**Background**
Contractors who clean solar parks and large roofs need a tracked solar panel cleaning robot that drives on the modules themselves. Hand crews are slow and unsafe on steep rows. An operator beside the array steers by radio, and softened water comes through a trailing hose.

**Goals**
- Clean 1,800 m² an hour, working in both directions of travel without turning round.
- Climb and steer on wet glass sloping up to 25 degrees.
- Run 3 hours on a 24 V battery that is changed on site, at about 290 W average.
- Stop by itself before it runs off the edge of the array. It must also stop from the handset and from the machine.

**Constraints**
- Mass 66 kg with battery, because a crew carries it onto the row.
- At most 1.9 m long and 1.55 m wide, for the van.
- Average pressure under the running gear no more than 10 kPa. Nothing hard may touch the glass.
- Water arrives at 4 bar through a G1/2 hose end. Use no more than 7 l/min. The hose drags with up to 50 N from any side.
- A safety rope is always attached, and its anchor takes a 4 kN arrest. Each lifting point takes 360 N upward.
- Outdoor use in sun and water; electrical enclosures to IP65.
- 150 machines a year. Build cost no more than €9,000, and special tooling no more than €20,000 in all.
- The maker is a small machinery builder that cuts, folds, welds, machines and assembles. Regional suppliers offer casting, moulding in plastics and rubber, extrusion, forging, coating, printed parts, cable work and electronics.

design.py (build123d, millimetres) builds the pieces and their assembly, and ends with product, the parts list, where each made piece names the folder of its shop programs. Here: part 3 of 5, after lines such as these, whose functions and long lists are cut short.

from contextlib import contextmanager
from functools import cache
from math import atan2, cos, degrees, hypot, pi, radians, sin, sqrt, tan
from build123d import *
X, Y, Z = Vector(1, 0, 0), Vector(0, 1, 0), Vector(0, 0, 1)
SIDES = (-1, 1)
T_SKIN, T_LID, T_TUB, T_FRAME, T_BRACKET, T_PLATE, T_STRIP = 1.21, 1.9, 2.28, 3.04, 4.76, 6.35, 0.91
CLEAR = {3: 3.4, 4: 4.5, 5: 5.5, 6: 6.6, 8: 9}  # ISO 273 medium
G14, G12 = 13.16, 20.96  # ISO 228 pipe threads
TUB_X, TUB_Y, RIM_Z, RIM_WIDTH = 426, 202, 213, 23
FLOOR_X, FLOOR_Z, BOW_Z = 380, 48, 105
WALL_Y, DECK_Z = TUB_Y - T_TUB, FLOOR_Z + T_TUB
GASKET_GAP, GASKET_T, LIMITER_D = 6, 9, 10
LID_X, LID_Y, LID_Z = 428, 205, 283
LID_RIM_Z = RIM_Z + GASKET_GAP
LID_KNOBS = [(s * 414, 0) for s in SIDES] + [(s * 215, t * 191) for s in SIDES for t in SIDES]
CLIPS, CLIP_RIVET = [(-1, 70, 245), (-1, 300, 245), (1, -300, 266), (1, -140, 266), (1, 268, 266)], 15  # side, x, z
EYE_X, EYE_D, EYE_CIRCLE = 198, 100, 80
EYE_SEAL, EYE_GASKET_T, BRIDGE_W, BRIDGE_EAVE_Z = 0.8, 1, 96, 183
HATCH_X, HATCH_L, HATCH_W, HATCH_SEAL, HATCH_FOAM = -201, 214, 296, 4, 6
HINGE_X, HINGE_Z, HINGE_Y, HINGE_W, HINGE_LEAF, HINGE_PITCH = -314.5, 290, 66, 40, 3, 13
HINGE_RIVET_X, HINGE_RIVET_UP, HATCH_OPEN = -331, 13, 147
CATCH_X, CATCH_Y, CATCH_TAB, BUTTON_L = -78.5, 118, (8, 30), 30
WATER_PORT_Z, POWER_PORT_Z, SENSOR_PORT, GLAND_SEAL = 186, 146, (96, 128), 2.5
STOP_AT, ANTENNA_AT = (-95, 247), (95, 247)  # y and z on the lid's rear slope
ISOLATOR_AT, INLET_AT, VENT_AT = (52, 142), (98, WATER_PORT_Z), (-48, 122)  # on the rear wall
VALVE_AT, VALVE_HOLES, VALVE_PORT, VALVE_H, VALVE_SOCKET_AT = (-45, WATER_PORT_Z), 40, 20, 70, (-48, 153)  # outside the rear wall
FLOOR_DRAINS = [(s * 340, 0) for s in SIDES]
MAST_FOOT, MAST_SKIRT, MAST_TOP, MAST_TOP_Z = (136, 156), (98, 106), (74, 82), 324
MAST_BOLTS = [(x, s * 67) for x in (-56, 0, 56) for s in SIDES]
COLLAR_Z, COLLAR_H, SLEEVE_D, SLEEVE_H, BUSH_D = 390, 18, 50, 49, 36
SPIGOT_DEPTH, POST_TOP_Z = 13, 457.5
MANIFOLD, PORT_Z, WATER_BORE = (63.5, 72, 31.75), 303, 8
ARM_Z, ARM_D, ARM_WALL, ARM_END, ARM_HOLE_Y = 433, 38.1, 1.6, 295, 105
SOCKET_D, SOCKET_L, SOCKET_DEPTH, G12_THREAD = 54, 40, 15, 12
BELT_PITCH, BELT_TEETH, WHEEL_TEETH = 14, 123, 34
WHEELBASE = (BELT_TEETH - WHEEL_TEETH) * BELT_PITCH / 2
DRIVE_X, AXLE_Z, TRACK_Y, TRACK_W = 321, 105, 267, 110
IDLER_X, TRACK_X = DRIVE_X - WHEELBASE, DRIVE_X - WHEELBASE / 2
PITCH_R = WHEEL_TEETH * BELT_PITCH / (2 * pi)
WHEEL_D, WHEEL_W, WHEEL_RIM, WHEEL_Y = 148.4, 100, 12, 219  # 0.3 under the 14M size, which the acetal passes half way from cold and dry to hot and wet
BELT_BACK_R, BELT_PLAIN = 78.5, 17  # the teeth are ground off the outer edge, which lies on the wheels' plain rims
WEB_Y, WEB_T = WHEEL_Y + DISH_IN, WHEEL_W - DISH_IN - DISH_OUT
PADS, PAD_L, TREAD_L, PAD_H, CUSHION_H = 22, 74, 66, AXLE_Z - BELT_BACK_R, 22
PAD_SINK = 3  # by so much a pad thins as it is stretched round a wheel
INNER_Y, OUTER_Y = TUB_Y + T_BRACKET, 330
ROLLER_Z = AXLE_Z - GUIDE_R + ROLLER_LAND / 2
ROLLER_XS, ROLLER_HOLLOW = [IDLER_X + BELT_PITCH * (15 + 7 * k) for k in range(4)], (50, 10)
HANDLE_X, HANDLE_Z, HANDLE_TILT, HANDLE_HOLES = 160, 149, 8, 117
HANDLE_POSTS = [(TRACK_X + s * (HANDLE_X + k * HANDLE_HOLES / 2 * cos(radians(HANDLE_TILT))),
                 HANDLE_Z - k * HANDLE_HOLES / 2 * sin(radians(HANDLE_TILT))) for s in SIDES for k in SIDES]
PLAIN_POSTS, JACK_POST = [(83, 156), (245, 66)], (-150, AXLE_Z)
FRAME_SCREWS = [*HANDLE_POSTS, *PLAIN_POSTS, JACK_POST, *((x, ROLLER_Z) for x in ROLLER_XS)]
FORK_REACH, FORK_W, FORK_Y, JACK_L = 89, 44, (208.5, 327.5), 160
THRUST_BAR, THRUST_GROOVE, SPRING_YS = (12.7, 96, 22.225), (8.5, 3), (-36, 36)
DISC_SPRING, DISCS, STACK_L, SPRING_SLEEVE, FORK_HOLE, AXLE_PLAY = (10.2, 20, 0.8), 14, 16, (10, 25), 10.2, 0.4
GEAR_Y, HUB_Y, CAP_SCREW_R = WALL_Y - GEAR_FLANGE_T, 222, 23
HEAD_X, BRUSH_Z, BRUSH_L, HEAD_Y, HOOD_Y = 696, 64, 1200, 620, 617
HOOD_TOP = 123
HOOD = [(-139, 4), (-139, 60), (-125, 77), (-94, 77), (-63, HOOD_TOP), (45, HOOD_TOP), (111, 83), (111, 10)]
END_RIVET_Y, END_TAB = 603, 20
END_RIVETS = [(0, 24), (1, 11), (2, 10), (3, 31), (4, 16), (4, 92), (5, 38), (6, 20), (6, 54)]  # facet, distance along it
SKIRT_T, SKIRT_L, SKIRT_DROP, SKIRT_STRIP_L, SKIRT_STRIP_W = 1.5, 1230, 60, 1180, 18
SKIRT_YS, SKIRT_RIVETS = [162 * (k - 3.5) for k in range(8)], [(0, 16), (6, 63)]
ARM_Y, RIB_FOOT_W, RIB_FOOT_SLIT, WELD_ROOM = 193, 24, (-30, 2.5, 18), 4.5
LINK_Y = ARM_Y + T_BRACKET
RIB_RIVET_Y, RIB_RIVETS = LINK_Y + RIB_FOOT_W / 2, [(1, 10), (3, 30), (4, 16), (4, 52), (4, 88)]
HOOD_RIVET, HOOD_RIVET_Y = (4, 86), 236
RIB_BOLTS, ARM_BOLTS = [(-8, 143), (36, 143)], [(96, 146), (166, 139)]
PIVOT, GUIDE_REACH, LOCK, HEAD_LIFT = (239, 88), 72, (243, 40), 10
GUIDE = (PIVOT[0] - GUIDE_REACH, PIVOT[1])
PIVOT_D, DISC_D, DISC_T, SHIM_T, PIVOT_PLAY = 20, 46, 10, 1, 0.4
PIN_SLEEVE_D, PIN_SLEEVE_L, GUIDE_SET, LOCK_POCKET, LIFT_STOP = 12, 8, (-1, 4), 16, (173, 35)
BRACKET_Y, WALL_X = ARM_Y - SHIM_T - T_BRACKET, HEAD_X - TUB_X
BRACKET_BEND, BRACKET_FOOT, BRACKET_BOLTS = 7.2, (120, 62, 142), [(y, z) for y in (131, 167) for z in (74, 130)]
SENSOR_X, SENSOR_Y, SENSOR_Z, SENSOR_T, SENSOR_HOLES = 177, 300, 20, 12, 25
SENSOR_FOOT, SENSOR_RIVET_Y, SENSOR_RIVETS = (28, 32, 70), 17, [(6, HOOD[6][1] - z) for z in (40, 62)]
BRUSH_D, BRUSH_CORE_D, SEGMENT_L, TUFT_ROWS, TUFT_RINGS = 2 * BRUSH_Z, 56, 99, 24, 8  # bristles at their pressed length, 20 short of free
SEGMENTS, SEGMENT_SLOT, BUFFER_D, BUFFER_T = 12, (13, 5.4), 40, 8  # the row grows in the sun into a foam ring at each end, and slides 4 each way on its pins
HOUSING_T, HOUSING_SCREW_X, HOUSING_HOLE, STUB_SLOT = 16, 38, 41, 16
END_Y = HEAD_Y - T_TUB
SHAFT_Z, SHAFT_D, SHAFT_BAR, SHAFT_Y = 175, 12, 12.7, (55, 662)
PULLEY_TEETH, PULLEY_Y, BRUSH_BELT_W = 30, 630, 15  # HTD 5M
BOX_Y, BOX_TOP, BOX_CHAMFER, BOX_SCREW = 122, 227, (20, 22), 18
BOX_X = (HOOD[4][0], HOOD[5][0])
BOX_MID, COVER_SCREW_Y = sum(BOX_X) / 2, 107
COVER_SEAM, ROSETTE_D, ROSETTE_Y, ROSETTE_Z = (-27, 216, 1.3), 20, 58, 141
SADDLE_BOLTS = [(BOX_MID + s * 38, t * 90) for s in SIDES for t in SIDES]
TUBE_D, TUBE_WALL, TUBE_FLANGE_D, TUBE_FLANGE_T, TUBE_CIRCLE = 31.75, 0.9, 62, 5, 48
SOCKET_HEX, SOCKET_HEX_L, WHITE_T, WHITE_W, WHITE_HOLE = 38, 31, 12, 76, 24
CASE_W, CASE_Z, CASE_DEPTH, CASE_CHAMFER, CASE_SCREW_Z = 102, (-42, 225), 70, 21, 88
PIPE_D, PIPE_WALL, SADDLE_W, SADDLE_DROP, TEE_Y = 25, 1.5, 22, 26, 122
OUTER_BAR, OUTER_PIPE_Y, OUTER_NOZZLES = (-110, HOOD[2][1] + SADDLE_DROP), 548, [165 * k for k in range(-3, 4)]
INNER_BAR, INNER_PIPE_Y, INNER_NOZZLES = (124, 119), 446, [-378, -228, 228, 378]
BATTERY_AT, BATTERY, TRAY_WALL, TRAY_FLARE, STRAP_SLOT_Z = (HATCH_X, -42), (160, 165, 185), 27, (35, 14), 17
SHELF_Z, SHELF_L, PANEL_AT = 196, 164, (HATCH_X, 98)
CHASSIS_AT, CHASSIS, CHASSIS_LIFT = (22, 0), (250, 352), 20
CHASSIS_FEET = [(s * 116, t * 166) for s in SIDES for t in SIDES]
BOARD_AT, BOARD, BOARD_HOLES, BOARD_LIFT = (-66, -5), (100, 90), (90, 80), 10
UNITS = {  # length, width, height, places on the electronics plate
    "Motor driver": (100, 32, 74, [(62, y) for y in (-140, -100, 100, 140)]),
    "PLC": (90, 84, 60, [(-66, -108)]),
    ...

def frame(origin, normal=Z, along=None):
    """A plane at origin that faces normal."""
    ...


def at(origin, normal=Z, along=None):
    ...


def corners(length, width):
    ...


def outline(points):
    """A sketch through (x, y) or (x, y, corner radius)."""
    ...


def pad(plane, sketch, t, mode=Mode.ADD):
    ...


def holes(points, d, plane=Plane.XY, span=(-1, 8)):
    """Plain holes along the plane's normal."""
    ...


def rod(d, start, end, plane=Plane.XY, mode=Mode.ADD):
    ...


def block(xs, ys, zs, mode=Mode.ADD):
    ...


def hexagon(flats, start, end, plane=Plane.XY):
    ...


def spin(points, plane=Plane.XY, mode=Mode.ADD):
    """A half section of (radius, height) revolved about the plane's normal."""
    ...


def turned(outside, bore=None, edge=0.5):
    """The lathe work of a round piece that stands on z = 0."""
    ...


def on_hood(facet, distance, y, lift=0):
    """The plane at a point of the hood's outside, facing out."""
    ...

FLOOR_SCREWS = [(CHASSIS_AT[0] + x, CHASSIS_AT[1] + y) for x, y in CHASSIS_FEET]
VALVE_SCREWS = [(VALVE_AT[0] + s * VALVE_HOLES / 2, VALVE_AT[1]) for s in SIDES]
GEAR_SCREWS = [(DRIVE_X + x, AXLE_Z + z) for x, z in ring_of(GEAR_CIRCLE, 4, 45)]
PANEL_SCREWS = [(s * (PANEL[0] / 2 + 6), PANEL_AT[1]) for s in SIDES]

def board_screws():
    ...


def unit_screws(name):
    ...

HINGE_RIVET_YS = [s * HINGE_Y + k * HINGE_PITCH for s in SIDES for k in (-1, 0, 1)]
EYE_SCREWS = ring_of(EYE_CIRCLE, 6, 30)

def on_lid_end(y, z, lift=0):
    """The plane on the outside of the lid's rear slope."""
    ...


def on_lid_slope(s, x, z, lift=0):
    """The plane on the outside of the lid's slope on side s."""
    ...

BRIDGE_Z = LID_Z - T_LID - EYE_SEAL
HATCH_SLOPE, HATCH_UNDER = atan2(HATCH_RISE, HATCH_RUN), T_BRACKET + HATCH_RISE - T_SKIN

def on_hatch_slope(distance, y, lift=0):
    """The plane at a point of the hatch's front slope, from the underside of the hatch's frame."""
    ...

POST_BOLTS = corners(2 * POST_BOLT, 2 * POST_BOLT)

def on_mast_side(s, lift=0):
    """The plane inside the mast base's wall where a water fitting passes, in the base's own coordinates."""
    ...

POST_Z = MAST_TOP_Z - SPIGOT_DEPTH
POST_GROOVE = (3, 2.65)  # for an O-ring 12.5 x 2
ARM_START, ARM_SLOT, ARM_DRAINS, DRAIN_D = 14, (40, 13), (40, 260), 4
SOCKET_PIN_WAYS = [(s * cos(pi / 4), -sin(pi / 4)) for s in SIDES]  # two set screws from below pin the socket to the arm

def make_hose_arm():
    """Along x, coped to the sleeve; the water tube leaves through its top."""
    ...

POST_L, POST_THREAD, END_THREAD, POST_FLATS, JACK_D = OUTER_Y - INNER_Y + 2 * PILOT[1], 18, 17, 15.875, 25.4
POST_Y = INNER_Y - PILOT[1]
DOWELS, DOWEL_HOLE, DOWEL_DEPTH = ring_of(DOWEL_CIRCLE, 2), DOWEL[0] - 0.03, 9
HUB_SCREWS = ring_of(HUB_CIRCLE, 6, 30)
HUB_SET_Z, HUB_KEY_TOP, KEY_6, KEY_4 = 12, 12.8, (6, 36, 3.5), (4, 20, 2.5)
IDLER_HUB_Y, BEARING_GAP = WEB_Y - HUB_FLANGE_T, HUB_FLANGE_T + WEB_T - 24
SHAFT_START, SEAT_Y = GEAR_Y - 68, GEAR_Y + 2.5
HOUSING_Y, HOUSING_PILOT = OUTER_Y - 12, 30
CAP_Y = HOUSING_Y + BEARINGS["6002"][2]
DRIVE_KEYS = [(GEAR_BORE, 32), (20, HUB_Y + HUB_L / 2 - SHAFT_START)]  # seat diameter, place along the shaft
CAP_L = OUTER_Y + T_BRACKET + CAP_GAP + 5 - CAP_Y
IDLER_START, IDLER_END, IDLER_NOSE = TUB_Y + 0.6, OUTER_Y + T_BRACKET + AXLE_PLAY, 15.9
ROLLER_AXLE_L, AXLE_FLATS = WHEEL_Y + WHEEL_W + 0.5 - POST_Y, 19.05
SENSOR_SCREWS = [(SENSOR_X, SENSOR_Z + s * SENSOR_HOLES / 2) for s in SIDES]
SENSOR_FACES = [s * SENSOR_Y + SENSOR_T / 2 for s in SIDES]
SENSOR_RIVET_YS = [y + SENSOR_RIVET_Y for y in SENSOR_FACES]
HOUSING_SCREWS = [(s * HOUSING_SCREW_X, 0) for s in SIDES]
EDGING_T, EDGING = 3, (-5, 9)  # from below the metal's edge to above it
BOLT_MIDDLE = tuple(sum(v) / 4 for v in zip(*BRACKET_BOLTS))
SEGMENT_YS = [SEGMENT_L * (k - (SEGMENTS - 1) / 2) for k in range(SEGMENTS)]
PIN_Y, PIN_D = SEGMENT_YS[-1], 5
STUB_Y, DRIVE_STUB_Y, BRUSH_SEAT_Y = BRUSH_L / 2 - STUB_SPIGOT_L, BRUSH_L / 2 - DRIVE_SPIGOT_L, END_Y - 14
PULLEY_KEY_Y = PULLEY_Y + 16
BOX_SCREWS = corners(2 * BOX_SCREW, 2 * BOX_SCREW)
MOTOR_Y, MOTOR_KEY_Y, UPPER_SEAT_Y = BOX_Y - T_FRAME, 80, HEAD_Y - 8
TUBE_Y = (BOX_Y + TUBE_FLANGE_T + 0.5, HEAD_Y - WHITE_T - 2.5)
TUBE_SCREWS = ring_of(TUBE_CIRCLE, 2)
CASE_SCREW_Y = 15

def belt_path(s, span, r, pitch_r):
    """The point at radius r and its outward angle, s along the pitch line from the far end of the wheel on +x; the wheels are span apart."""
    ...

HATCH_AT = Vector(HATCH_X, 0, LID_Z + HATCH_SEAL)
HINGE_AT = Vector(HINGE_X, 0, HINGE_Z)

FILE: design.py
@cache
def make_edge_grommet():
    """Lines the slot in the hose arm, in the arm's coordinates."""
    with BuildPart() as part:
        rod(ARM_D + 2, 0, ARM_END, Plane.YZ)
        rod(ARM_D - 2 * ARM_WALL - 2, 0, ARM_END, Plane.YZ, Mode.SUBTRACT)
        for more, mode in ((3, Mode.INTERSECT), (-2, Mode.SUBTRACT)):
            with BuildSketch(Plane((ARM_HOLE_Y, 0, 0))):
                SlotOverall(ARM_SLOT[0] + more, ARM_SLOT[1] + more)
            extrude(amount=ARM_D, mode=mode)
        add(make_hose_arm(), mode=Mode.SUBTRACT)
    return part.part

@cache
def make_tube_gland():
    """Seals round a tube that passes through it unbroken."""
    with BuildPart() as part:
        spin([(0, -14), (8, -14), (8, 0), (12, 0), (12, 1.5), (7, 1.5), (7, 6.5), (0, 6.5)])
        hexagon(17, 6.5, 15.5)
        rod(15, 15.5, 32)
        rod(10.2, -14, 32, mode=Mode.SUBTRACT)
    return part.part


@cache
def make_panel_nut(d):
    with BuildPart() as part:
        hexagon(d + 6, 0, 5)
        rod(d, 0, 5, mode=Mode.SUBTRACT)
    return part.part


@cache
def make_power_socket():
    """Panel socket with the conduit's plug in it."""
    with BuildPart() as part:
        spin([(0, -16), (12, -16), (12, 0), (16, 0), (16, 22), (12, 24), (12, 38), (10, 40), (10, 50), (0, 50)])
    return part.part


@cache
def make_motor_connector():
    with BuildPart() as part:
        pad(Plane.XY, outline([(*p, 6) for p in corners(48, 48)]), 3)
        rod(22, -8, 8)
        hexagon(28, 8, 22)
        rod(25, 22, 27)
        hexagon(21, 27, 48)
        for s in SIDES:  # the heads of the screws that hold its insert
            rod(5.5, 3, 5, Plane((s * (BOX_SCREW + 1), 0, 0)))
        holes(BOX_SCREWS, CLEAR[5])
    return part.part


@cache
def make_rotary_union():
    with BuildPart() as part:
        rod(G14, -11, 0)
        hexagon(22, 0, 4)
        rod(23, 4, 10)
        rod(12, 10, 19)
        rod(15, 13, 15)
        rod(WATER_BORE, -11, 19, mode=Mode.SUBTRACT)
    return part.part


def elbow(height):
    """A black elbow whose socket for 10 mm tube faces +x."""
    mouth = frame((0, 0, height), X)
    rod(20, height - 8, height + 7)
    rod(18, 0, 24, mouth)
    rod(10.2, 11, 24, mouth, Mode.SUBTRACT)
    rod(7, 0, 12, mouth, Mode.SUBTRACT)


@cache
def make_rotary_elbow():
    with BuildPart() as part:
        elbow(19.2)
        rod(12.1, 10, 19.1, mode=Mode.SUBTRACT)
        rod(15.1, 12.9, 15.1, mode=Mode.SUBTRACT)
        rod(WATER_BORE, 10, 23, mode=Mode.SUBTRACT)
    return part.part


@cache
def make_tube_elbow():
    with BuildPart() as part:
        rod(G12, -12, 0)
        hexagon(24, 0, 5)
        rod(14, 5, 9)
        elbow(16)
        rod(WATER_BORE, -12, 19, mode=Mode.SUBTRACT)
    return part.part


@cache
def make_tube_adapter():
    with BuildPart() as part:
        rod(G12, -12, 0)
        hexagon(24, 0, 5)
        rod(18, 5, 20)
        rod(10.2, 4, 20, mode=Mode.SUBTRACT)
        rod(WATER_BORE, -12, 5, mode=Mode.SUBTRACT)
    return part.part


@cache
def make_plate_spacer():
    with BuildPart() as part:
        hexagon(10, 0, CHASSIS_LIFT)
        rod(5, 0, CHASSIS_LIFT, mode=Mode.SUBTRACT)
    return part.part


VALVE_BALL_Z = 22


@cache
def make_ball_valve():
    """G1/2 at both ends, its stem toward +x."""
    stem = frame((0, 0, VALVE_BALL_Z), X)
    with BuildPart() as part:
        rod(G12, -G12_THREAD, 0)
        rod(27, 0, 4)
        hexagon(30, 4, 46)
        rod(14, 10, 19, stem)
        for y, z in ((-7, -9), (9, 7)):
            block((12, 25), (y - 2, y + 2), (VALVE_BALL_Z + z - 2, VALVE_BALL_Z + z + 2))
        with Locations((0, 0, VALVE_BALL_Z)):
            Sphere(8.05, mode=Mode.SUBTRACT)
        rod(6.1, 0, 20, stem, Mode.SUBTRACT)
        rod(WATER_BORE, -G12_THREAD, 46, mode=Mode.SUBTRACT)
        rod(G12, 34, 46, mode=Mode.SUBTRACT)
    return part.part


@cache
def make_valve_lever():
    stem = frame((0, 0, VALVE_BALL_Z), X)
    with BuildPart() as part:
        with Locations((0, 0, VALVE_BALL_Z)):
            Sphere(8)
        rod(6, 0, 20, stem)
        rod(10, 19.1, 33, stem)
        block((20, 33), (-5, 5), (VALVE_BALL_Z - 16, VALVE_BALL_Z))
        block((27, 35), (-4, 4), (VALVE_BALL_Z - 16, VALVE_BALL_Z + 18))
        rod(WATER_BORE, 0, 46, mode=Mode.SUBTRACT)
    return part.part


@cache
def make_nozzle_saddle():
    """A hinged clamp round the pipe, which lies along y, with an M12 outlet downward."""
    with BuildPart() as part:
        rod(33, -SADDLE_W / 2, SADDLE_W / 2, Plane.XZ)
        rod(22, -SADDLE_DROP, -8)
        rod(12, -SADDLE_DROP - 11, -SADDLE_DROP)
        pad(Plane.XY.offset(-4), outline([(*p, 3) for p in ((-25, -7), (25, -7), (25, 7), (-25, 7))]), 10)
        rod(3, 6, 11, Plane((21, 0, 0)))
        rod(5, 11, 13, Plane((21, 0, 0)))
        rod(11, -8, 8, frame((-21, 0, 1), Y))
        for s in SIDES:  # the gaps between the hinge's knuckles
            block((-28, -17), (s * 2.4, s * 3.2), (-6, 8), Mode.SUBTRACT)
        block((17, 26), (-8, 8), (0.6, 1.4), Mode.SUBTRACT)
        rod(PIPE_D, -SADDLE_W, SADDLE_W, Plane.XZ, Mode.SUBTRACT)
        rod(6, -SADDLE_DROP - 11, 0, mode=Mode.SUBTRACT)
    return part.part


NOZZLE_ORIFICE = 0.45


@cache
def make_fan_nozzle():
    """Its passage ends in the orifice that meters the water."""
    with BuildPart() as part:
        hexagon(16, 0, 12)
        rod(10, 12, 17)
        rod(12, 0, 11.5, mode=Mode.SUBTRACT)
        rod(1.2, 0, 14.5, mode=Mode.SUBTRACT)
        rod(NOZZLE_ORIFICE, 0, 17, mode=Mode.SUBTRACT)
        block((-0.7, 0.7), (-6, 6), (15, 17), Mode.SUBTRACT)
    return part.part


TEE_H = 34


@cache
def make_pipe_tee():
    with BuildPart() as part:
        rod(32, -27, 27, Plane.XZ)
        spin([(0, 0), (14, 0), (14, 15), (17, 17), (17, TEE_H), (0, TEE_H)])
        rod(PIPE_D + 0.1, -28, 28, Plane.XZ, Mode.SUBTRACT)
        rod(12, 0, TEE_H, mode=Mode.SUBTRACT)
        rod(G12, TEE_H - 14, TEE_H, mode=Mode.SUBTRACT)
    return part.part


@cache
def make_pipe_cap():
    with BuildPart() as part:
        spin([(PIPE_D / 2 + 0.05, -19), (15.5, -19), (15.5, 6, 5), (0, 7), (0, 0), (PIPE_D / 2 + 0.05, 0)])
    return part.part


CLIP_REACH = Vector(*ARM_BOLTS[0]) - Vector(*INNER_BAR)
CLIP_EAR = 3  # the arm's bolt clamps a steel sleeve of this length in the clip's ear, and its washer only retains the plastic


@cache
def make_pipe_clip():
    with BuildPart() as part:
        rod(32, 0, 12)
        pad(Plane.XY, outline([(0, -8), (CLIP_REACH.length + 8, -8, 5), (CLIP_REACH.length + 8, 8, 5), (0, 8)]), CLIP_EAR)
        rod(PIPE_D, 0, 12, mode=Mode.SUBTRACT)
        holes([(CLIP_REACH.length, 0)], LIMITER_D + 0.2)
    return part.part


@cache
def make_edge_sensor():
    """Its lens looks along -y"""
    with BuildPart() as part:
        block((-10, 10), (-17, 17), (0, SENSOR_T))
        rod(8, 17, 19, frame((0, 0, SENSOR_T / 2), -Y))
        rod(7, 17, 23, frame((0, 0, SENSOR_T / 2), Y))
        holes([(0, s * SENSOR_HOLES / 2) for s in SIDES], CLEAR[3], span=(0, SENSOR_T))
    return part.part


@cache
def make_unit(length, width, height):
    """A boxed electrical unit on a base with two ears, a row of terminals on top"""
    with BuildPart() as part:
        block((-length / 2 - 11, length / 2 + 11), (-width / 2, width / 2), (0, 3))
        pad(Plane.XY.offset(3), outline([(*p, 3) for p in corners(length, width)]), height - 9)
        block((4 - length / 2, length / 2 - 4), (2 - width / 2, 12 - width / 2), (height - 6, height))
        holes([(s * (length / 2 + 6), 0) for s in SIDES], CLEAR[4])
    return part.part


@cache
def make_battery():
    """The block on top is its keyed plug, drawn as one with the pack"""
    length, width, height = BATTERY
    with BuildPart() as part:
        pad(Plane.XY, outline([(*p, 8) for p in corners(length, width)]), height)
        pad(Plane.XZ.offset(28), outline([(-55, height), (-50, height + 24, 6), (50, height + 24, 6), (55, height), (42, height), (40, height + 16), (-40, height + 16), (-42, height)]), 18)
        block((44, 74), (28, 62), (height, height + 14))
    return part.part


@cache
def make_battery_strap():
    """Webbing, with a sewn eye through each slot of the tray; its buckle is left out"""
    side, slot, top = BATTERY[0] / 2, 2 * T_LID + STRAP_SLOT_Z, T_LID + BATTERY[2]
    half = [(side, top), (side, slot + 1), (side + 6.2, slot + 1), (side + 6.2, slot + 16), (side + 1.5, slot + 34), (side + 1.5, top + 1.5)]
    with BuildPart() as part:
        edge = Plane.XZ.offset(-12.5)
        pad(edge, outline(half + [(-x, z) for x, z in half[::-1]]), 25)
        for s in SIDES:
            pad(edge, outline([(s * (side + x), slot + z) for x, z in ((1.6, 2.5), (4.8, 2.5), (4.8, 14), (1.6, 14))]), 25, Mode.SUBTRACT)
    return part.part


@cache
def make_solenoid_valve():
    with BuildPart() as part:
        block((-16, 16), (-28, 28), (0, 34))
        rod(28, 34, VALVE_H)
        for plane in (frame((0, 28, VALVE_PORT), Y), frame((0, -28, VALVE_PORT), -Y), frame((16, 0, VALVE_PORT), X)):
            rod(15, 0, 12, plane)
            rod(10.2, 0, 12, plane, Mode.SUBTRACT)
        holes([(0, s * VALVE_HOLES / 2) for s in SIDES], 5, span=(0, 10))
    return part.part


@cache
def make_stop_button():
    with BuildPart() as part:
        spin([(0, -42), (10.5, -42), (10.5, -14), (11, -14), (11, 0), (15, 0), (15, 8), (9, 8), (9, 16), (20, 16), (20, 24, 4), (0, 29)])
    return part.part


@cache
def make_isolator():
    with BuildPart() as part:
        spin([(0, -42), (10.5, -42), (10.5, -14), (11, -14), (11, 0), (18, 0), (18, 8), (0, 8)])
        block((-4, 4), (-17, 17), (8, 26))
    return part.part


@cache
def make_antenna():
    with BuildPart() as part:
        spin([(0, -12), (6, -12), (6, 0), (14, 0), (14, 8), (10, 14), (9, 48, 6), (0, 48)])
    return part.part


@cache
def make_spring_pin():
    with BuildPart() as part:
        turned([(PIN_D, 50)])
    return part.part


# ---------------------------------------------------------------- where each copy goes, in the order of assembly

PLACES, BODIES, JOINS, ORDER, OPEN_GROUPS, SCREWS, NAMED = {}, {"hull": []}, [], [], [], {}, {}
SCREW_NAMES = {"ISO4762": "Cap screw", "ISO7380": "Button screw", "ISO4017": "Hexagon bolt", "ISO10642": "Countersunk screw", "ISO4026": "Set screw"}


def numbers(vector):
    return [round(v, 4) + 0.0 for v in Vector(vector)]


def axis_of(place):
    return Plane(place).z_dir


def copy(piece, place, body="hull"):
    PLACES.setdefault(piece, []).append(place)
    name = f"{piece}-{len(PLACES[piece])}"
    BODIES.setdefault(body, []).append(name)
    return name


def step(names, way=None, travel=40, **more):
    (OPEN_GROUPS[-1] if OPEN_GROUPS else ORDER).append({"put": names, **({"from": numbers(way), "travel": travel} if way is not None else {}), **more})


def put(piece, place, body="hull", way=None, travel=40, **more):
    """One copy, which comes in against its own z axis unless way, path or in_place says otherwise."""
    name = copy(piece, place, body)
    step([name], None if more else axis_of(place) if way is None else way, travel, **more)
    return name


def put_all(piece, places, body="hull", way=None, travel=40, lowered=0, along=0):
    """Copies that don't touch each other: one step for each direction. They may be lowered from above first, and then brought along the hull."""
    names, ways = [copy(piece, place, body) for place in places], {}
    for name, place in zip(names, places):
        ways.setdefault(tuple(numbers(axis_of(place) if way is None else way)), []).append(name)
    for direction, together in ways.items():
        if lowered:
            step(together, path=[numbers(Vector(direction) * travel), *[[along, 0, 0]] * bool(along), [0, 0, lowered]])
        else:
            step(together, direction, travel)
    return names


def screws(standard, d, length, places, body="hull", travel=None, lowered=0, lock=None, along=0):
    """Thread lock is the rule; the small ones, which bear on plastics or are undone often, have a nylon patch."""
    lock = lock or ("nylon patch" if d <= 4 else "thread lock")
    piece = f"{SCREW_NAMES[standard]} M{d}x{length}, {lock}"
    SCREWS[piece] = (standard, d, length)
    return put_all(piece, places, body, travel=travel or length + 4, lowered=lowered, along=along)


def bearing(number, place, inner_body, outer_body, way, travel=40):
    """The ring that turns is pressed; the one that stands is a push fit, shut in between two faces."""
    rings = [copy(f"Bearing {number} inner ring", place, inner_body), copy(f"Bearing {number} outer ring", place, outer_body)]
    step(rings, way, travel)
    return rings


def join(kind, first, *others):
    JOINS.extend([first, other, kind] for other in others)


@contextmanager
def aside(name, way=None, travel=100, **more):
    """What is put inside is built on the bench, and then goes on as one."""
    OPEN_GROUPS.append([])
    yield
    ORDER.append({"group": name, "steps": OPEN_GROUPS.pop()})
    step([f"@{name}"], way, travel, **more)


def outward(s, x, y, z, along=X):
    return at((x, s * y, z), Y * s, along)


def inward(s, x, y, z, along=X):
    return at((x, s * y, z), Y * -s, along)


def upright(s, y, t):
    """A plate drawn in (x, z) that lies from y to y + t on side s."""
    return at((0, -y if s < 0 else y + t, 0), -Y)


def key_place(shaft, d, z, key):
    return shaft * at((d / 2 - key[2], 0, z), X, Z)


def build_tub():
    """Fittings in the hull's skin have their own sealing washers; screws through it and the gearbox flanges are bedded in sealant"""
    shell = put("Tub shell", Location())
    rim_nuts = lambda knobs: put_all("Closed clinch nut M6", [at((x, y, RIM_Z - T_TUB), -Z) for x, y in knobs], travel=20)
    join("press", shell, *rim_nuts(LID_KNOBS[:2]))
    with aside("bridge", Z, 200):
        bridge = NAMED["bridge"] = put("Anchor bridge", Pos(EYE_X, 0, 0))
        join("press", bridge, *put_all("Closed clinch nut M6", [at((EYE_X + x, y, BRIDGE_Z - T_FRAME), -Z) for x, y in EYE_SCREWS], travel=240))
    for s, piece in zip(SIDES, ("Near tub side", "Far tub side")):
        with aside(piece.lower(), Y * s, 40):
            NAMED["side", s] = put(piece, at((0, s * WALL_Y, 0), -Y))
            join("press", NAMED["side", s], *rim_nuts([p for p in LID_KNOBS if s * p[1] > 0]))
        join("weld", shell, NAMED["side", s])  # TIG, tight all round: corner seams, rim joints and relief slits
    join("weld", bridge, shell, *(NAMED["side", s] for s in SIDES))
    NAMED["tray"] = put("Battery tray", Pos(*BATTERY_AT, DECK_Z), travel=200)
    with aside("shelf", path=[[0, -25, 0], [0, 0, 60]]):
        shelf = put("Panel shelf", Pos(PANEL_AT[0], 0, SHELF_Z))
        join("press", shelf, *put_all("Clinch nut M4", [at((PANEL_AT[0] + x, y, SHELF_Z - T_TUB), -Z) for x, y in PANEL_SCREWS]))
    join("weld", shell, NAMED["tray"])
    join("weld", NAMED["side", 1], shelf)
    NAMED["shell"] = shell


def build_track(s, side):
    wheel_body, idler_body, out = f"{side} drive wheel", f"{side} idler", Y * s
    on_drive = lambda y, x=0, z=0: outward(s, DRIVE_X + x, y, AXLE_Z + z)
    on_idler = lambda y: outward(s, IDLER_X, y, AXLE_Z)
    put("Inner track plate", upright(s, TUB_Y, T_BRACKET), way=out)
    put_all("Frame post", [outward(s, x, POST_Y, z) for x, z in HANDLE_POSTS + PLAIN_POSTS])
    put_all("Roller axle", [outward(s, x, POST_Y, ROLLER_Z) for x in ROLLER_XS])
    web_x, fork_y = IDLER_X + FORK_REACH + T_BRACKET, s * (POST_Y + POST_L / 2)
    bar_x = web_x + STACK_L
    with aside(f"{side} jack", out, 130):
        put("Jack post", outward(s, JACK_POST[0], POST_Y, JACK_POST[1]))
        head = at((bar_x + THRUST_BAR[0] - THRUST_GROOVE[1] + JACK_L, fork_y, AXLE_Z), X)  # behind the outer plate's window, for a ratchet spanner
        screws("ISO4017", 8, JACK_L, [head], lock="nylon patch")
    for under_bridge in (False, True):
        places = [inward(s, x, WALL_Y, z) for x, z in FRAME_SCREWS if (x > EYE_X - BRIDGE_W / 2) == under_bridge]
        screws("ISO7380", 8, 16, places, travel=170, lowered=180, along=-120 * under_bridge)

    housing = put("Gearbox flange", on_drive(GEAR_Y), way=-out)
    inner, _ = bearing("6004", on_drive(SEAT_Y), wheel_body, "hull", -out)
    join("press", housing, put("Lip seal", on_drive(GEAR_Y + 18)))
    shaft = put("Drive shaft", on_drive(SHAFT_START), wheel_body, travel=110)
    join("press", shaft, inner, *put_all("Key 6x6x36", [key_place(on_drive(SHAFT_START), d, z, KEY_6) for d, z in DRIVE_KEYS], wheel_body, travel=12))
    drive = [copy(f"{side.capitalize()} track gearmotor", on_drive(GEAR_Y)), copy(f"{side.capitalize()} track gear output", on_drive(GEAR_Y), wheel_body)]
    step(drive, path=[[0, -s * 80, 0], [-230, 0, 0], [0, 0, 200]])  # in through the bridge's arch
    screws("ISO4762", 6, 30, [outward(s, x, INNER_Y, z) for x, z in GEAR_SCREWS])
    put("Drive hub", on_drive(HUB_Y), wheel_body, travel=120)
    screws("ISO4026", 6, 6, [on_drive(HUB_Y) * at((18.5, 0, HUB_SET_Z), X)], wheel_body)
    join("press", shaft, bearing("6002", on_drive(HOUSING_Y), wheel_body, "hull", out)[0])

    def wheel_halves(name, on, body, travel):
        with aside(name, out, travel):
            inner = put("Inner wheel half", on(WHEEL_Y), body)
            dowels = put_all("Dowel pin", [on(WEB_Y + 0.5) * Pos(x, y) for x, y in DOWELS], body, travel=20)
            outer = put("Track wheel", on(WHEEL_Y + WHEEL_W) * Rot(180, 0, 0), body, out)
            for half in (inner, outer):
                join("press", half, *dowels)
        return outer, inner

    # Wheels and rollers are laid into the slack belt on the bench, where the wheels can stand close together and the rib drops into their grooves.
    # The set slides on as one with the jack screw backed off, and comes off the same way, which bares the gearmotor's screws.
    # The jack screw is then turned in by 2.3 turns from where the belt is taut, which presses the disc springs to their fitted length.
    with aside(f"{side} track set", out, 140):
        with aside(f"{side} idler unit", out, 140):
            idler_frame = lambda y: on_idler(y) * Rot(0, 0, 180 / WHEEL_TEETH)
            hub = put("Idler hub", idler_frame(IDLER_HUB_Y), idler_body)
            join("press", hub, bearing("6004", on_idler(IDLER_HUB_Y), "hull", idler_body, -out, 60)[1])
            put("Bearing spacer", on_idler(IDLER_HUB_Y + 12), travel=60)
            join("press", hub, bearing("6004", on_idler(WEB_Y + WEB_T - 12), "hull", idler_body, out, 60)[1])
            idler = wheel_halves(f"{side} idler wheel", idler_frame, idler_body, 90)
            put("Wheel ring", idler_frame(WEB_Y + WEB_T), idler_body)
            screws("ISO4762", 5, 50, [idler_frame(WEB_Y + WEB_T + T_FRAME) * Pos(x, y) for x, y in HUB_SCREWS], idler_body)
            put("Idler axle", on_idler(IDLER_START), way=-out, travel=140)
            put("Axle spacer", on_idler(WEB_Y + WEB_T), travel=60)
        with aside(f"{side} fork", X, 110):
            on_bar = lambda x: [at((bar_x - x, fork_y + y, AXLE_Z), -X) for y in SPRING_YS]
            put("Thrust bar", Pos(bar_x, fork_y, AXLE_Z))
            put_all("Spring sleeve", on_bar(0))
            put_all("Disc spring stack", on_bar(0))
            put("Tension fork", Pos(IDLER_X, fork_y, AXLE_Z), way=-X)
            put_all("Large washer M5", on_bar(SPRING_SLEEVE[1]), travel=110)
            screws("ISO7380", 5, 35, on_bar(SPRING_SLEEVE[1] + 1.2), travel=130)
        wheel = wheel_halves(f"{side} toothed wheel", on_drive, wheel_body, 120)
        rollers = [put("Track roller", outward(s, x, WHEEL_Y, ROLLER_Z), f"{side} roller {k + 1}", travel=120) for k, x in enumerate(ROLLER_XS)]
        belt = put("Track belt", outward(s, TRACK_X, TRACK_Y, AXLE_Z), in_place="wound")
    put("Wheel ring", on_drive(WEB_Y + WEB_T), wheel_body, travel=60)
    screws("ISO4762", 5, 50, [on_drive(WEB_Y + WEB_T + T_FRAME, x, z) for x, z in HUB_SCREWS], wheel_body)
    put_all("Large washer M6", [outward(s, x, POST_Y + ROLLER_AXLE_L, ROLLER_Z) for x in ROLLER_XS])
    screws("ISO7380", 6, 12, [outward(s, x, POST_Y + ROLLER_AXLE_L + 1.6, ROLLER_Z) for x in ROLLER_XS])

    # All 22 pads of a track are alike. Each is primed, and glued on over its whole base with polyurethane adhesive while it lies on the straight.
    for k in range(PADS):
        x, z, angle = belt_path(k * BELT_TEETH * BELT_PITCH / PADS, WHEELBASE, BELT_BACK_R, PITCH_R)
        normal, sink = Vector(cos(radians(angle)), 0, sin(radians(angle))), PAD_SINK if abs(x) > WHEELBASE / 2 else 0
        place = at(Vector(TRACK_X + x, s * TRACK_Y, AXLE_Z + z) - normal * sink, normal, Y.cross(normal))
        with aside(f"{side} pad {k + 1}", normal, 8):
            under = put("Cushion block", place)
            join("overmould", put("Track pad", place, in_place="poured"), under)  # pressed in a mould
        join("glue", belt, under)

    face = OUTER_Y + T_BRACKET
    with aside(f"{side} outer plate", out, 40):
        put("Outer track plate", upright(s, OUTER_Y, T_BRACKET))
        put("Axle housing", on_drive(HOUSING_Y), way=-out)
        screws("ISO7380", 5, 16, [on_drive(face, 0, t * CAP_SCREW_R) for t in SIDES])
    put_all("Washer M8", [outward(s, x, face, z) for x, z in [*PLAIN_POSTS, JACK_POST]])
    screws("ISO7380", 8, 16, [outward(s, x, face + 1.6, z) for x, z in [*PLAIN_POSTS, JACK_POST]])
    put("Axle cap", on_drive(CAP_Y), wheel_body)
    screws("ISO10642", 6, 25, [on_drive(CAP_Y + CAP_L)], wheel_body)
    put("Axle washer", on_idler(IDLER_END))
    screws("ISO4017", 8, 20, [on_idler(IDLER_END + T_FRAME)])
    put_all("Handle", [outward(s, TRACK_X + t * HANDLE_X, face, HANDLE_Z, (1, 0, -t * tan(radians(HANDLE_TILT)))) for t in SIDES])
    screws("ISO4762", 8, 20, [outward(s, x, face + 6, z) for x, z in HANDLE_POSTS])
    NAMED[side] = dict(drive=drive, wheel=wheel, idler=idler, belt=belt, rollers=rollers)


def head_frame(k):
    """k is 1 for the front head and -1 for the rear one."""
    return Pos(-k * HEAD_X, 0, BRUSH_Z) * Rot(0, 0, 90 - 90 * k)


def build_hull_end(k):
    """Head brackets and the wall's fittings."""
    base, out = head_frame(k), X * -k
    on_wall = lambda y, z, x=0, way=-1: base * at((WALL_X + x, y, z), X * way)
    for s, piece in zip(SIDES, ("Left head bracket", "Right head bracket")):
        with aside(f"bracket {k} {s}", out, 40):
            bracket = NAMED["bracket", k, s] = put(piece, base * at((0, s * BRACKET_Y, 0), -Y))
            join("press", bracket, put("Clinch nut M6", base * inward(s, LOCK[0], BRACKET_Y, LOCK[1]), travel=6))
            put("Slide shim", base * upright(s, ARM_Y - SHIM_T, SHIM_T), way=Y * s * k)
        put("Nut plate", on_wall(s * BOLT_MIDDLE[0], BOLT_MIDDLE[1], T_TUB, 1), path=[[k * 22, 0, 0], [0, -s * k * 10, 0], [0, 0, 100]])
        put("Clamp plate", on_wall(s * BOLT_MIDDLE[0], BOLT_MIDDLE[1], -T_BRACKET))
        screws("ISO4762", 6, 16, [on_wall(s * y, z, -T_BRACKET - T_SKIN) for y, z in BRACKET_BOLTS])
    on_end = lambda y, z, x=0, way=-1: on_wall(k * y, z - BRUSH_Z, x, way)
    water = (0, WATER_PORT_Z) if k > 0 else INLET_AT
    put("Gland seal", on_end(*water))
    put("Tube gland", on_end(*water, -GLAND_SEAL), travel=50)
    put("Panel nut M16", on_end(*water, T_TUB, 1), travel=45)
    fittings = [("Power socket", "Panel nut M24", 0, POWER_PORT_Z), *(("Signal socket", "Gland nut M12", s * SENSOR_PORT[0], SENSOR_PORT[1]) for s in SIDES)]
    if k < 0:
        fittings += [("Isolator switch", "Panel nut M22", *ISOLATOR_AT), ("Signal socket", "Gland nut M12", *VALVE_SOCKET_AT), ("Vent plug", "Gland nut M12", *VENT_AT)]
    for piece, nut, y, z in fittings:
        put(piece, on_end(y, z), travel=50)
        put(nut, on_end(y, z, T_TUB, 1), travel=45)
    if k < 0:
        put("Solenoid valve", at((TUB_X, *VALVE_AT), X, Z))
        screws("ISO7380", 5, 10, [on_end(y, z, T_TUB, 1) for y, z in VALVE_SCREWS], travel=40, lowered=60)


CHASSIS_Z = DECK_Z + CHASSIS_LIFT


def build_inside():
    put_all("Drain plug", [at((x, y, FLOOR_Z), -Z) for x, y in FLOOR_DRAINS])
    put_all("Gland nut M12", [Pos(x, y, DECK_Z) for x, y in FLOOR_DRAINS], travel=200)
    put_all("Plate spacer", [Pos(x, y, DECK_Z) for x, y in FLOOR_SCREWS], travel=200)
    screws("ISO7380", 5, 10, [at((x, y, FLOOR_Z), -Z) for x, y in FLOOR_SCREWS])
    base = Pos(*CHASSIS_AT, CHASSIS_Z)
    with aside("electronics", Z, 200):
        plate = put("Electronics plate", base)
        join("press", plate, *put_all("Standoff M3x10", [base * Pos(x, y) for x, y in board_screws()], way=-Z, travel=14))
        join("press", plate, *put_all("Clinch nut M4", [base * at((x, y, 0), -Z) for name in UNITS for x, y in unit_screws(name)], travel=6))
        for name, (*_, places) in UNITS.items():
            put_all(name, [base * Pos(x, y, T_TUB) for x, y in places], travel=80)
            screws("ISO7380", 4, 8, [base * Pos(x, y, T_TUB + 3) for x, y in unit_screws(name)])
        put("Interface board", base * Pos(*BOARD_AT, BOARD_LIFT), travel=80)
        screws("ISO7380", 3, 6, [base * Pos(x, y, BOARD_LIFT + 1.6) for x, y in board_screws()])
    screws("ISO7380", 5, 10, [base * Pos(x, y, T_TUB) for x, y in CHASSIS_FEET])
    put("Touch panel", Pos(*PANEL_AT, SHELF_Z))
    screws("ISO7380", 4, 8, [Pos(PANEL_AT[0] + x, y, SHELF_Z + 3) for x, y in PANEL_SCREWS])
    join("rests", put("Battery", Pos(*BATTERY_AT, DECK_Z + T_LID), travel=220), NAMED["tray"])
    join("tie", put("Battery strap", Pos(*BATTERY_AT, DECK_Z), in_place="threaded"), NAMED["tray"])  # sewn through the slots and buckled


UNION_Z, VALVE_Y = POST_TOP_Z + T_TUB, ARM_END - SOCKET_DEPTH + SOCKET_L


def build_mast():
    """Pipe threads are made up with thread sealant."""
    under = MAST_TOP_Z - T_FRAME
    with aside("mast", Z, 60):
        join("weld", put("Mast foot", Pos(0, 0, LID_Z)), put("Mast base", Pos(0, 0, under)))
        for s in SIDES:
            put("Grommet", Pos(0, 0, under) * Location(on_mast_side(s)), travel=12)
        put("Manifold", Pos(0, 0, under), way=-Z, travel=50)
        with aside("post", Z, 40):
            post = put("Mast post", Pos(0, 0, POST_Z))
            join("weld", post, put("Post flange", Pos(0, 0, MAST_TOP_Z), way=-Z))
            put("O-ring", Pos(0, 0, POST_Z + POST_GROOVE[0] + POST_GROOVE[1] / 2), way=-Z, travel=12)
        put_all("Washer M6", [Pos(x, y, MAST_TOP_Z + T_BRACKET) for x, y in POST_BOLTS], travel=12)
        screws("ISO4017", 6, 20, [Pos(x, y, MAST_TOP_Z + T_BRACKET + 1.6) for x, y in POST_BOLTS])
    put_all("Washer M6", [Pos(x, y, LID_Z + T_FRAME) for x, y in MAST_BOLTS], travel=12)
    screws("ISO4017", 6, 16, [Pos(x, y, LID_Z + T_FRAME + 1.6) for x, y in MAST_BOLTS])
    put("Tube fitting", outward(-1, 0, MANIFOLD[1] / 2, PORT_Z))
    step([copy(piece, outward(1, 0, MANIFOLD[1] / 2, PORT_Z)) for piece in ("Tee stud", "Branch tee")], Y)
    with aside("hose arm", Z, 90):
        sleeve, arm = put("Swivel sleeve", Pos(0, 0, COLLAR_Z + COLLAR_H), "swivel"), put("Hose arm", at((0, 0, ARM_Z), Z, Y), "swivel", Y)
        join("weld", arm, sleeve)
        put("Edge grommet", at((0, 0, ARM_Z), Z, Y), "swivel", travel=12)
        join("press", sleeve, put("Swivel bush", Pos(0, 0, COLLAR_Z), "swivel", -Z, 60))
        with aside("inlet", Y, 40):
            put("Arm socket", outward(1, 0, ARM_END - SOCKET_DEPTH, ARM_Z, -X), "swivel")
            put("Tube adapter", inward(1, 0, ARM_END, ARM_Z), "swivel")
            valve = outward(1, 0, VALVE_Y, ARM_Z, Z)
            step([copy("Ball valve", valve, "swivel"), copy("Valve lever", valve, "valve lever")], Y)
        pins = [Vector(x, 0, z) for x, z in SOCKET_PIN_WAYS]
        screws("ISO4026", 5, 10, [at(Vector(0, ARM_END - SOCKET_DEPTH / 2, ARM_Z) + way * (SOCKET_D / 2 - 0.3), way) for way in pins], "swivel")
    put("Swivel washer", Pos(0, 0, POST_TOP_Z))
    step([copy("Rotary union", Pos(0, 0, UNION_Z)), copy("Rotary elbow", at((0, 0, UNION_Z), Z, Y), "swivel")], Z)

def build_lid():
    join("glue", put("Lid gasket", Pos(0, 0, RIM_Z - (GASKET_T - GASKET_GAP) / 2)), NAMED["shell"])
    put_all("Gasket limiter", [Pos(x, y, RIM_Z) for x, y in LID_KNOBS], travel=12)
    join("glue", put("Eye gasket", Pos(EYE_X, 0, BRIDGE_Z - (EYE_GASKET_T - EYE_SEAL) / 2)), NAMED["bridge"])
    under = LID_Z - T_LID
    with aside("lid", Z, 100):
        rim, lid = put("Lid rim", Pos(0, 0, LID_RIM_Z)), put("Lid", Pos(0, 0, under))
        doubler = put("Lid doubler", Pos(0, 0, under - T_TUB), way=-Z, travel=80)
        upstands = [put("Hatch upstand", Pos(HATCH_X, 0, under) * Rot(0, 0, angle)) for angle in (0, 180)]
        join("weld", lid, rim, doubler, *upstands)
        join("weld", *upstands)
        join("press", doubler, *put_all("Closed clinch nut M6", [at((x, y, under - T_TUB), -Z) for x, y in MAST_BOLTS], travel=80))
        for piece, nut, place in (("Stop button", "Panel nut M22", STOP_AT), ("Antenna", "Gland nut M12", ANTENNA_AT)):
            inside = on_lid_end(*place, -T_LID)
            put(piece, Location(on_lid_end(*place)), travel=50)
            put(nut, at(inside.origin, -inside.z_dir, Y), travel=45)
        join("glue", lid, put("Hatch gasket", Pos(HATCH_X, 0, LID_Z)), *put_all("Tube clip", [Location(on_lid_slope(*clip)) for clip in CLIPS]))
        put_all("Clip rivet", [Location(on_lid_slope(*clip)) * Pos(0, -CLIP_RIVET, HINGE_LEAF) for clip in CLIPS], travel=12)
        build_mast()
        with aside("hatch", Z, 40):
            hatch_frame, hatch = put("Hatch frame", Pos(HATCH_AT), "hatch"), put("Hatch", Pos(HATCH_AT + Z * HATCH_UNDER), "hatch")
            join("weld", hatch, hatch_frame)
            join("glue", hatch, put("Hatch boss", Pos(HATCH_AT + Z * (HATCH_UNDER + T_SKIN)), "hatch"))
        for s, side in TRACKS:
            place = Pos(CATCH_X, s * CATCH_Y, LID_Z)
            NAMED["catch", s] = [copy("Turn button", place, f"{side} turn button"), copy("Catch stud", place)]
            step(NAMED["catch", s][::-1], Z)
            put("Lock nut M5", at((CATCH_X, s * CATCH_Y, under), -Z), travel=80)
        for s in SIDES:
            step([copy("Hinge fixed leaf", Pos(HINGE_AT + Y * s * HINGE_Y)), copy("Hinge moving leaf", Pos(HINGE_AT + Y * s * HINGE_Y), "hatch")], Z)
        put_all("Hinge rivet", [Pos(HINGE_RIVET_X, y, LID_Z + HINGE_LEAF) for y in HINGE_RIVET_YS], travel=12)
        put_all("Hatch rivet", [Pos(HATCH_AT) * Location(on_hatch_slope(HINGE_RIVET_UP, y, HINGE_LEAF)) for y in HINGE_RIVET_YS], "hatch", travel=12)
    put_all("Star knob", [Pos(x, y, LID_RIM_Z + T_LID) for x, y in LID_KNOBS], travel=80)
    # The eye is screwed through the lid to the bridge and to nothing else, so that no rope can be hung on the lid alone
    put("Lifting eye", Pos(EYE_X, 0, LID_Z))
    screws("ISO10642", 6, 16, [Pos(EYE_X + x, y, LID_Z + 4) for x, y in EYE_SCREWS], lock="nylon patch")


def build_spray_bar(bar, body, pipe, half, nozzles):
    """Saddles and caps, slid on from the pipe's ends."""
    for y in sorted(nozzles, key=abs):
        join("clamp", pipe, put("Nozzle saddle", bar * Pos(0, y, 0), body, Plane(bar).y_dir * (1 if y > 0 else -1), half - abs(y) + 20))
    join("glue", pipe, *put_all("Pipe cap", [bar * outward(s, 0, half, 0) for s in SIDES], body, travel=25))


def build_head(k, end, driven):
    """driven: the sides that have a cross shaft and a belt case."""
    base, across = head_frame(k), Y * k
    body, brush, shaft_body = f"{end} head", f"{end} brush", f"{end} cross shaft"
    on_brush = lambda s, y, x=0: base * outward(s, x, y, 0)
    on_shaft = lambda s, y, x=0, z=0: base * outward(s, x, y, SHAFT_Z + z)
    facing = lambda s, y, z: base * outward(s, 0, y, z, X * -s)
    rivets = lambda piece, places, ys, lift=0: put_all(piece, [base * Location(on_hood(*place, y, lift)) for place in places for y in ys], body, travel=12)
    found = NAMED.setdefault(end, dict(belts=[], arms=[], stops=[]))
    with aside(body, X * -k, 160):
        put("Hood", base, body)
        for y in SENSOR_FACES:
            with aside(f"{end} sensor {y:g}", X * k, 40):
                bracket = put("Sensor bracket", base * at((0, y, 0), -Y), body)
                join("press", bracket, *put_all("Clinch nut M3", [base * at((x, y + T_TUB, z), Y) for x, z in SENSOR_SCREWS], body, travel=6))
                put("Edge sensor", base * at((SENSOR_X, y, SENSOR_Z), -Y), body)
                screws("ISO4762", 3, 16, [base * at((x, y - SENSOR_T, z), -Y) for x, z in SENSOR_SCREWS], body)
        rivets("Rivet", SENSOR_RIVETS, SENSOR_RIVET_YS, T_TUB)
        rivets("Hood rivet", [HOOD_RIVET], (-HOOD_RIVET_Y, HOOD_RIVET_Y))
        for s in SIDES:
            with aside(f"{end} rib {s}", Z, 60):
                join("weld", put("Hood rib", base * upright(s, ARM_Y, T_BRACKET), body), put("Rib foot", base * Pos(0, s * RIB_RIVET_Y, 0), body, across * s))
        rivets("Rivet", RIB_RIVETS, (-RIB_RIVET_Y, RIB_RIVET_Y), T_TUB)
        for piece, place in zip(("Outer skirt", "Inner skirt"), SKIRT_RIVETS):
            wall = on_hood(*place, 0, -T_SKIN)
            wall = frame(wall.origin, -wall.z_dir, wall.z_dir.cross(Z))
            put(piece, base * Location(wall), body, travel=10)
            put("Skirt strip", base * Location(wall.offset(SKIRT_T)), body, travel=10)
        rivets("Skirt rivet", SKIRT_RIVETS, SKIRT_YS)

        with aside(f"{end} motor box", Z, 120):
            saddle = put("Motor saddle", base, body)
            join("press", saddle, *put_all("Clinch nut M6", [base * Pos(x, y, HOOD_TOP + T_FRAME) for x, y in SADDLE_BOLTS], body, travel=110))
            for s in SIDES:
                join("press", saddle, put("Clinch nut M4", base * at((BOX_MID, s * COVER_SCREW_Y, BOX_TOP - T_SKIN - T_FRAME), -Z), body, path=[[0, 0, -6], [k * 70, 0, 0]]))
            found["drive"] = [copy("Brush gearmotor", on_shaft(1, MOTOR_Y), body), copy("Brush gear output", on_shaft(1, MOTOR_Y), shaft_body)]
            step(found["drive"], X * k, 110)
            sockets = {s: put("Tube socket" if s in driven else "Motor connector", on_shaft(s, BOX_Y), body) for s in SIDES}
            for s in SIDES:
                screws("ISO4762", 5, 16, [on_shaft(s, BOX_Y + (TUBE_FLANGE_T if s in driven else 3), x, z) for x, z in BOX_SCREWS], body, 70)
            put_all("Lock nut M5", [base * inward(-1, x, MOTOR_Y, SHAFT_Z + z) for x, z in BOX_SCREWS], body, travel=12)
        screws("ISO7380", 6, 12, [base * at((x, y, HOOD_TOP - T_SKIN), -Z) for x, y in SADDLE_BOLTS], body)

        with aside(f"{end} outer bar", Z, 80):
            bar = Pos(k * (OUTER_BAR[0] - HEAD_X), 0, BRUSH_Z + OUTER_BAR[1])
            pipe = put("Outer spray pipe", bar, body)
            join("glue", pipe, put("Pipe tee", bar * Pos(0, TEE_Y, 0), body, Y, OUTER_PIPE_Y))
            put("Tube adapter", bar * Pos(0, TEE_Y, TEE_H), body)
            build_spray_bar(bar, body, pipe, OUTER_PIPE_Y, OUTER_NOZZLES)
        put_all("Fan nozzle", [base * at((OUTER_BAR[0], y, HOOD[2][1] - T_SKIN), -Z) for y in OUTER_NOZZLES], body)

        with aside(brush, -Z, 200):
            put("Brush tube", on_brush(1, 0), brush)
            for y in sorted(SEGMENT_YS, key=abs):
                put("Brush segment", on_brush(1, y), brush, across * (1 if y > 0 else -1), BRUSH_L / 2 - abs(y) + SEGMENT_L)
            for s in SIDES:
                put("Brush buffer", on_brush(s, SEGMENTS * SEGMENT_L / 2 - 0.4), brush, travel=20)
                piece, start = ("Drive stub", DRIVE_STUB_Y) if s in driven else ("Free stub", STUB_Y)
                stub = put(piece, on_brush(s, start), brush, travel=BRUSH_L / 2 - start + 15)
                join("press", stub, put("Spring pin", base * at((-25, s * PIN_Y, 0), X), brush, travel=95))
                put("Brush housing", on_brush(s, END_Y - HOUSING_T), body, travel=70)
                join("press", stub, bearing("6204", on_brush(s, BRUSH_SEAT_Y), brush, body, across * s, 70)[0])
        for s in SIDES:
            end_plate = put("Right end plate" if s in driven else "Free end plate", base * at((0, s * END_Y, 0), -Y), body, across * s, 70)
            for piece in (("Outer end edging", "Inner end edging") if s in driven else ("End edging",)):
                join("glue", end_plate, put(piece, base * upright(s, HEAD_Y, EDGING_T), body, across * s, 20))
        rivets("Rivet", END_RIVETS, (-END_RIVET_Y, END_RIVET_Y))

        for s in SIDES:
            if s not in driven:
                screws("ISO4762", 8, 16, [on_brush(s, HEAD_Y, x) for x, _ in HOUSING_SCREWS], body)
                put("Brush cap", on_brush(s, END_Y), brush)
                screws("ISO10642", 6, 30, [on_brush(s, END_Y + 17)], brush)
                continue
            with aside(f"{end} shaft {s}", across * s, 130):
                shaft = put("Cross shaft", on_shaft(s, SHAFT_Y[0]), shaft_body)
                join("press", shaft, put("Key 4x4x20", key_place(on_shaft(s, 0), SHAFT_D, MOTOR_KEY_Y, KEY_4), shaft_body))
            tube = put("Cross tube", on_shaft(s, TUBE_Y[0]), body, travel=560)
            join("glue", tube, sockets[s], put("Tube flange", base * inward(s, 0, HEAD_Y - WHITE_T, SHAFT_Z), body, across * s, 80))
            put("Bearing plate", facing(s, HEAD_Y - WHITE_T, SHAFT_Z), body, travel=70)
            join("press", shaft, bearing("6001", on_shaft(s, UPPER_SEAT_Y), shaft_body, body, across * s, 60)[0])
            with aside(f"{end} case {s}", across * s, 60):
                plate = put("Case plate", facing(s, HEAD_Y, 0), body)
                for t in SIDES:
                    nut = base * at((t * (CASE_W / 2 - T_SKIN - T_FRAME), s * (HEAD_Y + CASE_SCREW_Y), CASE_SCREW_Z), X * -t)
                    join("press", plate, put("Clinch nut M4", nut, body, path=[[-6 * t * k, 0, 0], numbers(across * s * 30)]))
            put_all("Washer M8", [on_brush(s, HEAD_Y + T_FRAME, x) for x, _ in HOUSING_SCREWS], body)
            screws("ISO4762", 8, 20, [on_brush(s, HEAD_Y + T_FRAME + 1.6, x) for x, _ in HOUSING_SCREWS], body, lock="nylon patch")
            screws("ISO4762", 5, 25, [base * inward(s, x, HEAD_Y - WHITE_T - TUBE_FLANGE_T, SHAFT_Z) for x, _ in TUBE_SCREWS], body)
            put_all("Nut M5", [on_shaft(s, HEAD_Y + T_FRAME, x) for x, _ in TUBE_SCREWS], body, travel=12)
            pulleys = []
            for on, carrier in ((on_shaft, shaft_body), (on_brush, brush)):
                put("Key 4x4x20", key_place(on(s, 0), SHAFT_D, PULLEY_KEY_Y, KEY_4), carrier, travel=12)
                pulleys.append(put("Pulley", on(s, PULLEY_Y), carrier))
                screws("ISO4026", 4, 8, [on(s, PULLEY_Y) * at((15.5, 0, 23.5), X)], carrier)
            # The belt goes over the flanges with the brush's bearing raised in its slots; the bearing is then pressed down and its two screws tightened
            found["belts"].append((*pulleys, put("Brush belt", base * outward(s, 0, PULLEY_Y + 2.5, SHAFT_Z / 2, Z), body, in_place="wound")))
            with aside(f"{end} case cover {s}", across * s, 80):
                join("glue", put("Case cover", facing(s, HEAD_Y, 0), body), put("Case edging", facing(s, HEAD_Y, 0), body, -Z, 20))
            screws("ISO7380", 4, 8, [base * at((t * CASE_W / 2, s * (HEAD_Y + CASE_SCREW_Y), CASE_SCREW_Z), X * t) for t in SIDES], body)
        with aside(f"{end} cover", Z, 110):
            rosettes = [base * at((x, s * ROSETTE_Y, ROSETTE_Z), X * way) for x, way in zip(BOX_X, SIDES) for s in SIDES]
            join("glue", put("Motor cover", base, body), *put_all("Vent rosette", rosettes, body, travel=8))
        screws("ISO7380", 4, 8, [base * Pos(BOX_MID, s * COVER_SCREW_Y, BOX_TOP) for s in SIDES], body)

        with aside(f"{end} arms", X * k, 220):
            pipe = put("Inner spray pipe", base * Pos(INNER_BAR[0], 0, INNER_BAR[1]), body)
            join("glue", pipe, put("Pipe tee", base * Pos(INNER_BAR[0], TEE_Y, INNER_BAR[1]), body, across, INNER_PIPE_Y))
            put("Tube elbow", base * at((INNER_BAR[0], TEE_Y, INNER_BAR[1] + TEE_H), Z, -Y), body)
            for s in SIDES:
                clip = base * inward(s, INNER_BAR[0], ARM_Y, INNER_BAR[1], (CLIP_REACH.X, 0, CLIP_REACH.Y))
                join("clamp", pipe, put("Pipe clip", clip, body, across * s, 290))
                found["arms"].append(put("Head arm", base * upright(s, ARM_Y, T_BRACKET), body, across * s, 280))
                found["stops"] += screws("ISO4762", 6, 8, [base * inward(s, LIFT_STOP[0], ARM_Y, LIFT_STOP[1])], body)
                put("Link plate", base * upright(s, LINK_Y, T_BRACKET), body, across * s, 280)
                for (x, z), length in zip(ARM_BOLTS, (25, 20)):
                    screws("ISO4762", 6, length, [base * outward(s, x, LINK_Y + T_BRACKET, z)], body, lock="with lock nut")
                ear = base * inward(s, ARM_BOLTS[0][0], ARM_Y, ARM_BOLTS[0][1])
                put("Clip sleeve", ear, body, travel=20)
                put("Large washer M6", ear * Pos(0, 0, CLIP_EAR), body, travel=16)
                put_all("Lock nut M6", [base * inward(s, x, ARM_Y - t, z) for (x, z), t in zip(ARM_BOLTS, (CLIP_EAR + 1.6, 0))], body, travel=16)
            build_spray_bar(base * Pos(INNER_BAR[0], 0, INNER_BAR[1]), body, pipe, INNER_PIPE_Y, INNER_NOZZLES)
            put_all("Fan nozzle", [base * at((INNER_BAR[0], y, INNER_BAR[1] - SADDLE_DROP), -Z) for y in INNER_NOZZLES], body, travel=16)
        screws("ISO4762", 6, 20, [base * outward(s, x, LINK_Y + T_BRACKET, z) for s in SIDES for x, z in RIB_BOLTS], body, lock="with lock nut")
        put_all("Lock nut M6", [base * inward(s, x, ARM_Y, z) for s in SIDES for x, z in RIB_BOLTS], body, travel=16)

    pins = [(s, x, z) for s in SIDES for x, z in (GUIDE, PIVOT)]
    put_all("Pin sleeve", [base * outward(s, x, ARM_Y - SHIM_T, z) for s, x, z in pins], travel=12)
    found["bushes"] = put_all("Pivot bush", [base * outward(s, x, ARM_Y, z) for s, x, z in pins], travel=12)
    screws("ISO7380", 8, 25, [base * outward(s, x, ARM_Y - SHIM_T + PIN_SLEEVE_L, z) for s, x, z in pins], lock="with lock nut")
    put_all("Washer M8", [base * inward(s, x, BRACKET_Y, z) for s, x, z in pins], travel=20)
    put_all("Lock nut M8", [base * inward(s, x, BRACKET_Y - 1.6, z) for s, x, z in pins], travel=20)
    found["knobs"] = put_all("Star knob", [base * outward(s, LOCK[0], LINK_Y, LOCK[1]) for s in SIDES], travel=20)


TRACKS, ENDS = ((-1, "near"), (1, "far")), ((1, "front"), (-1, "rear"))


def lay_out():
    build_tub()
    for k, _ in ENDS:
        build_hull_end(k)
    for s, side in TRACKS:
        build_track(s, side)
    build_inside()
    build_lid()
    build_head(1, "front", (1,))
    build_head(-1, "rear", (1,))


# ---------------------------------------------------------------- what the pieces are

RED, ORANGE, GREY, PALE = "#d32a14 paint", "#f04a1c paint", "#b4b7c0 paint", "#d9dbe2 paint"
WHITE, BLACK, BARE, STEEL = "#f2f2f4 plastic", "black plastic", "aluminium", "stainless steel"
SHEET, BAR, STAINLESS, ACETAL = "aluminium 5052-H32", "aluminium 6061-T6", "stainless steel 303", "acetal (POM)"
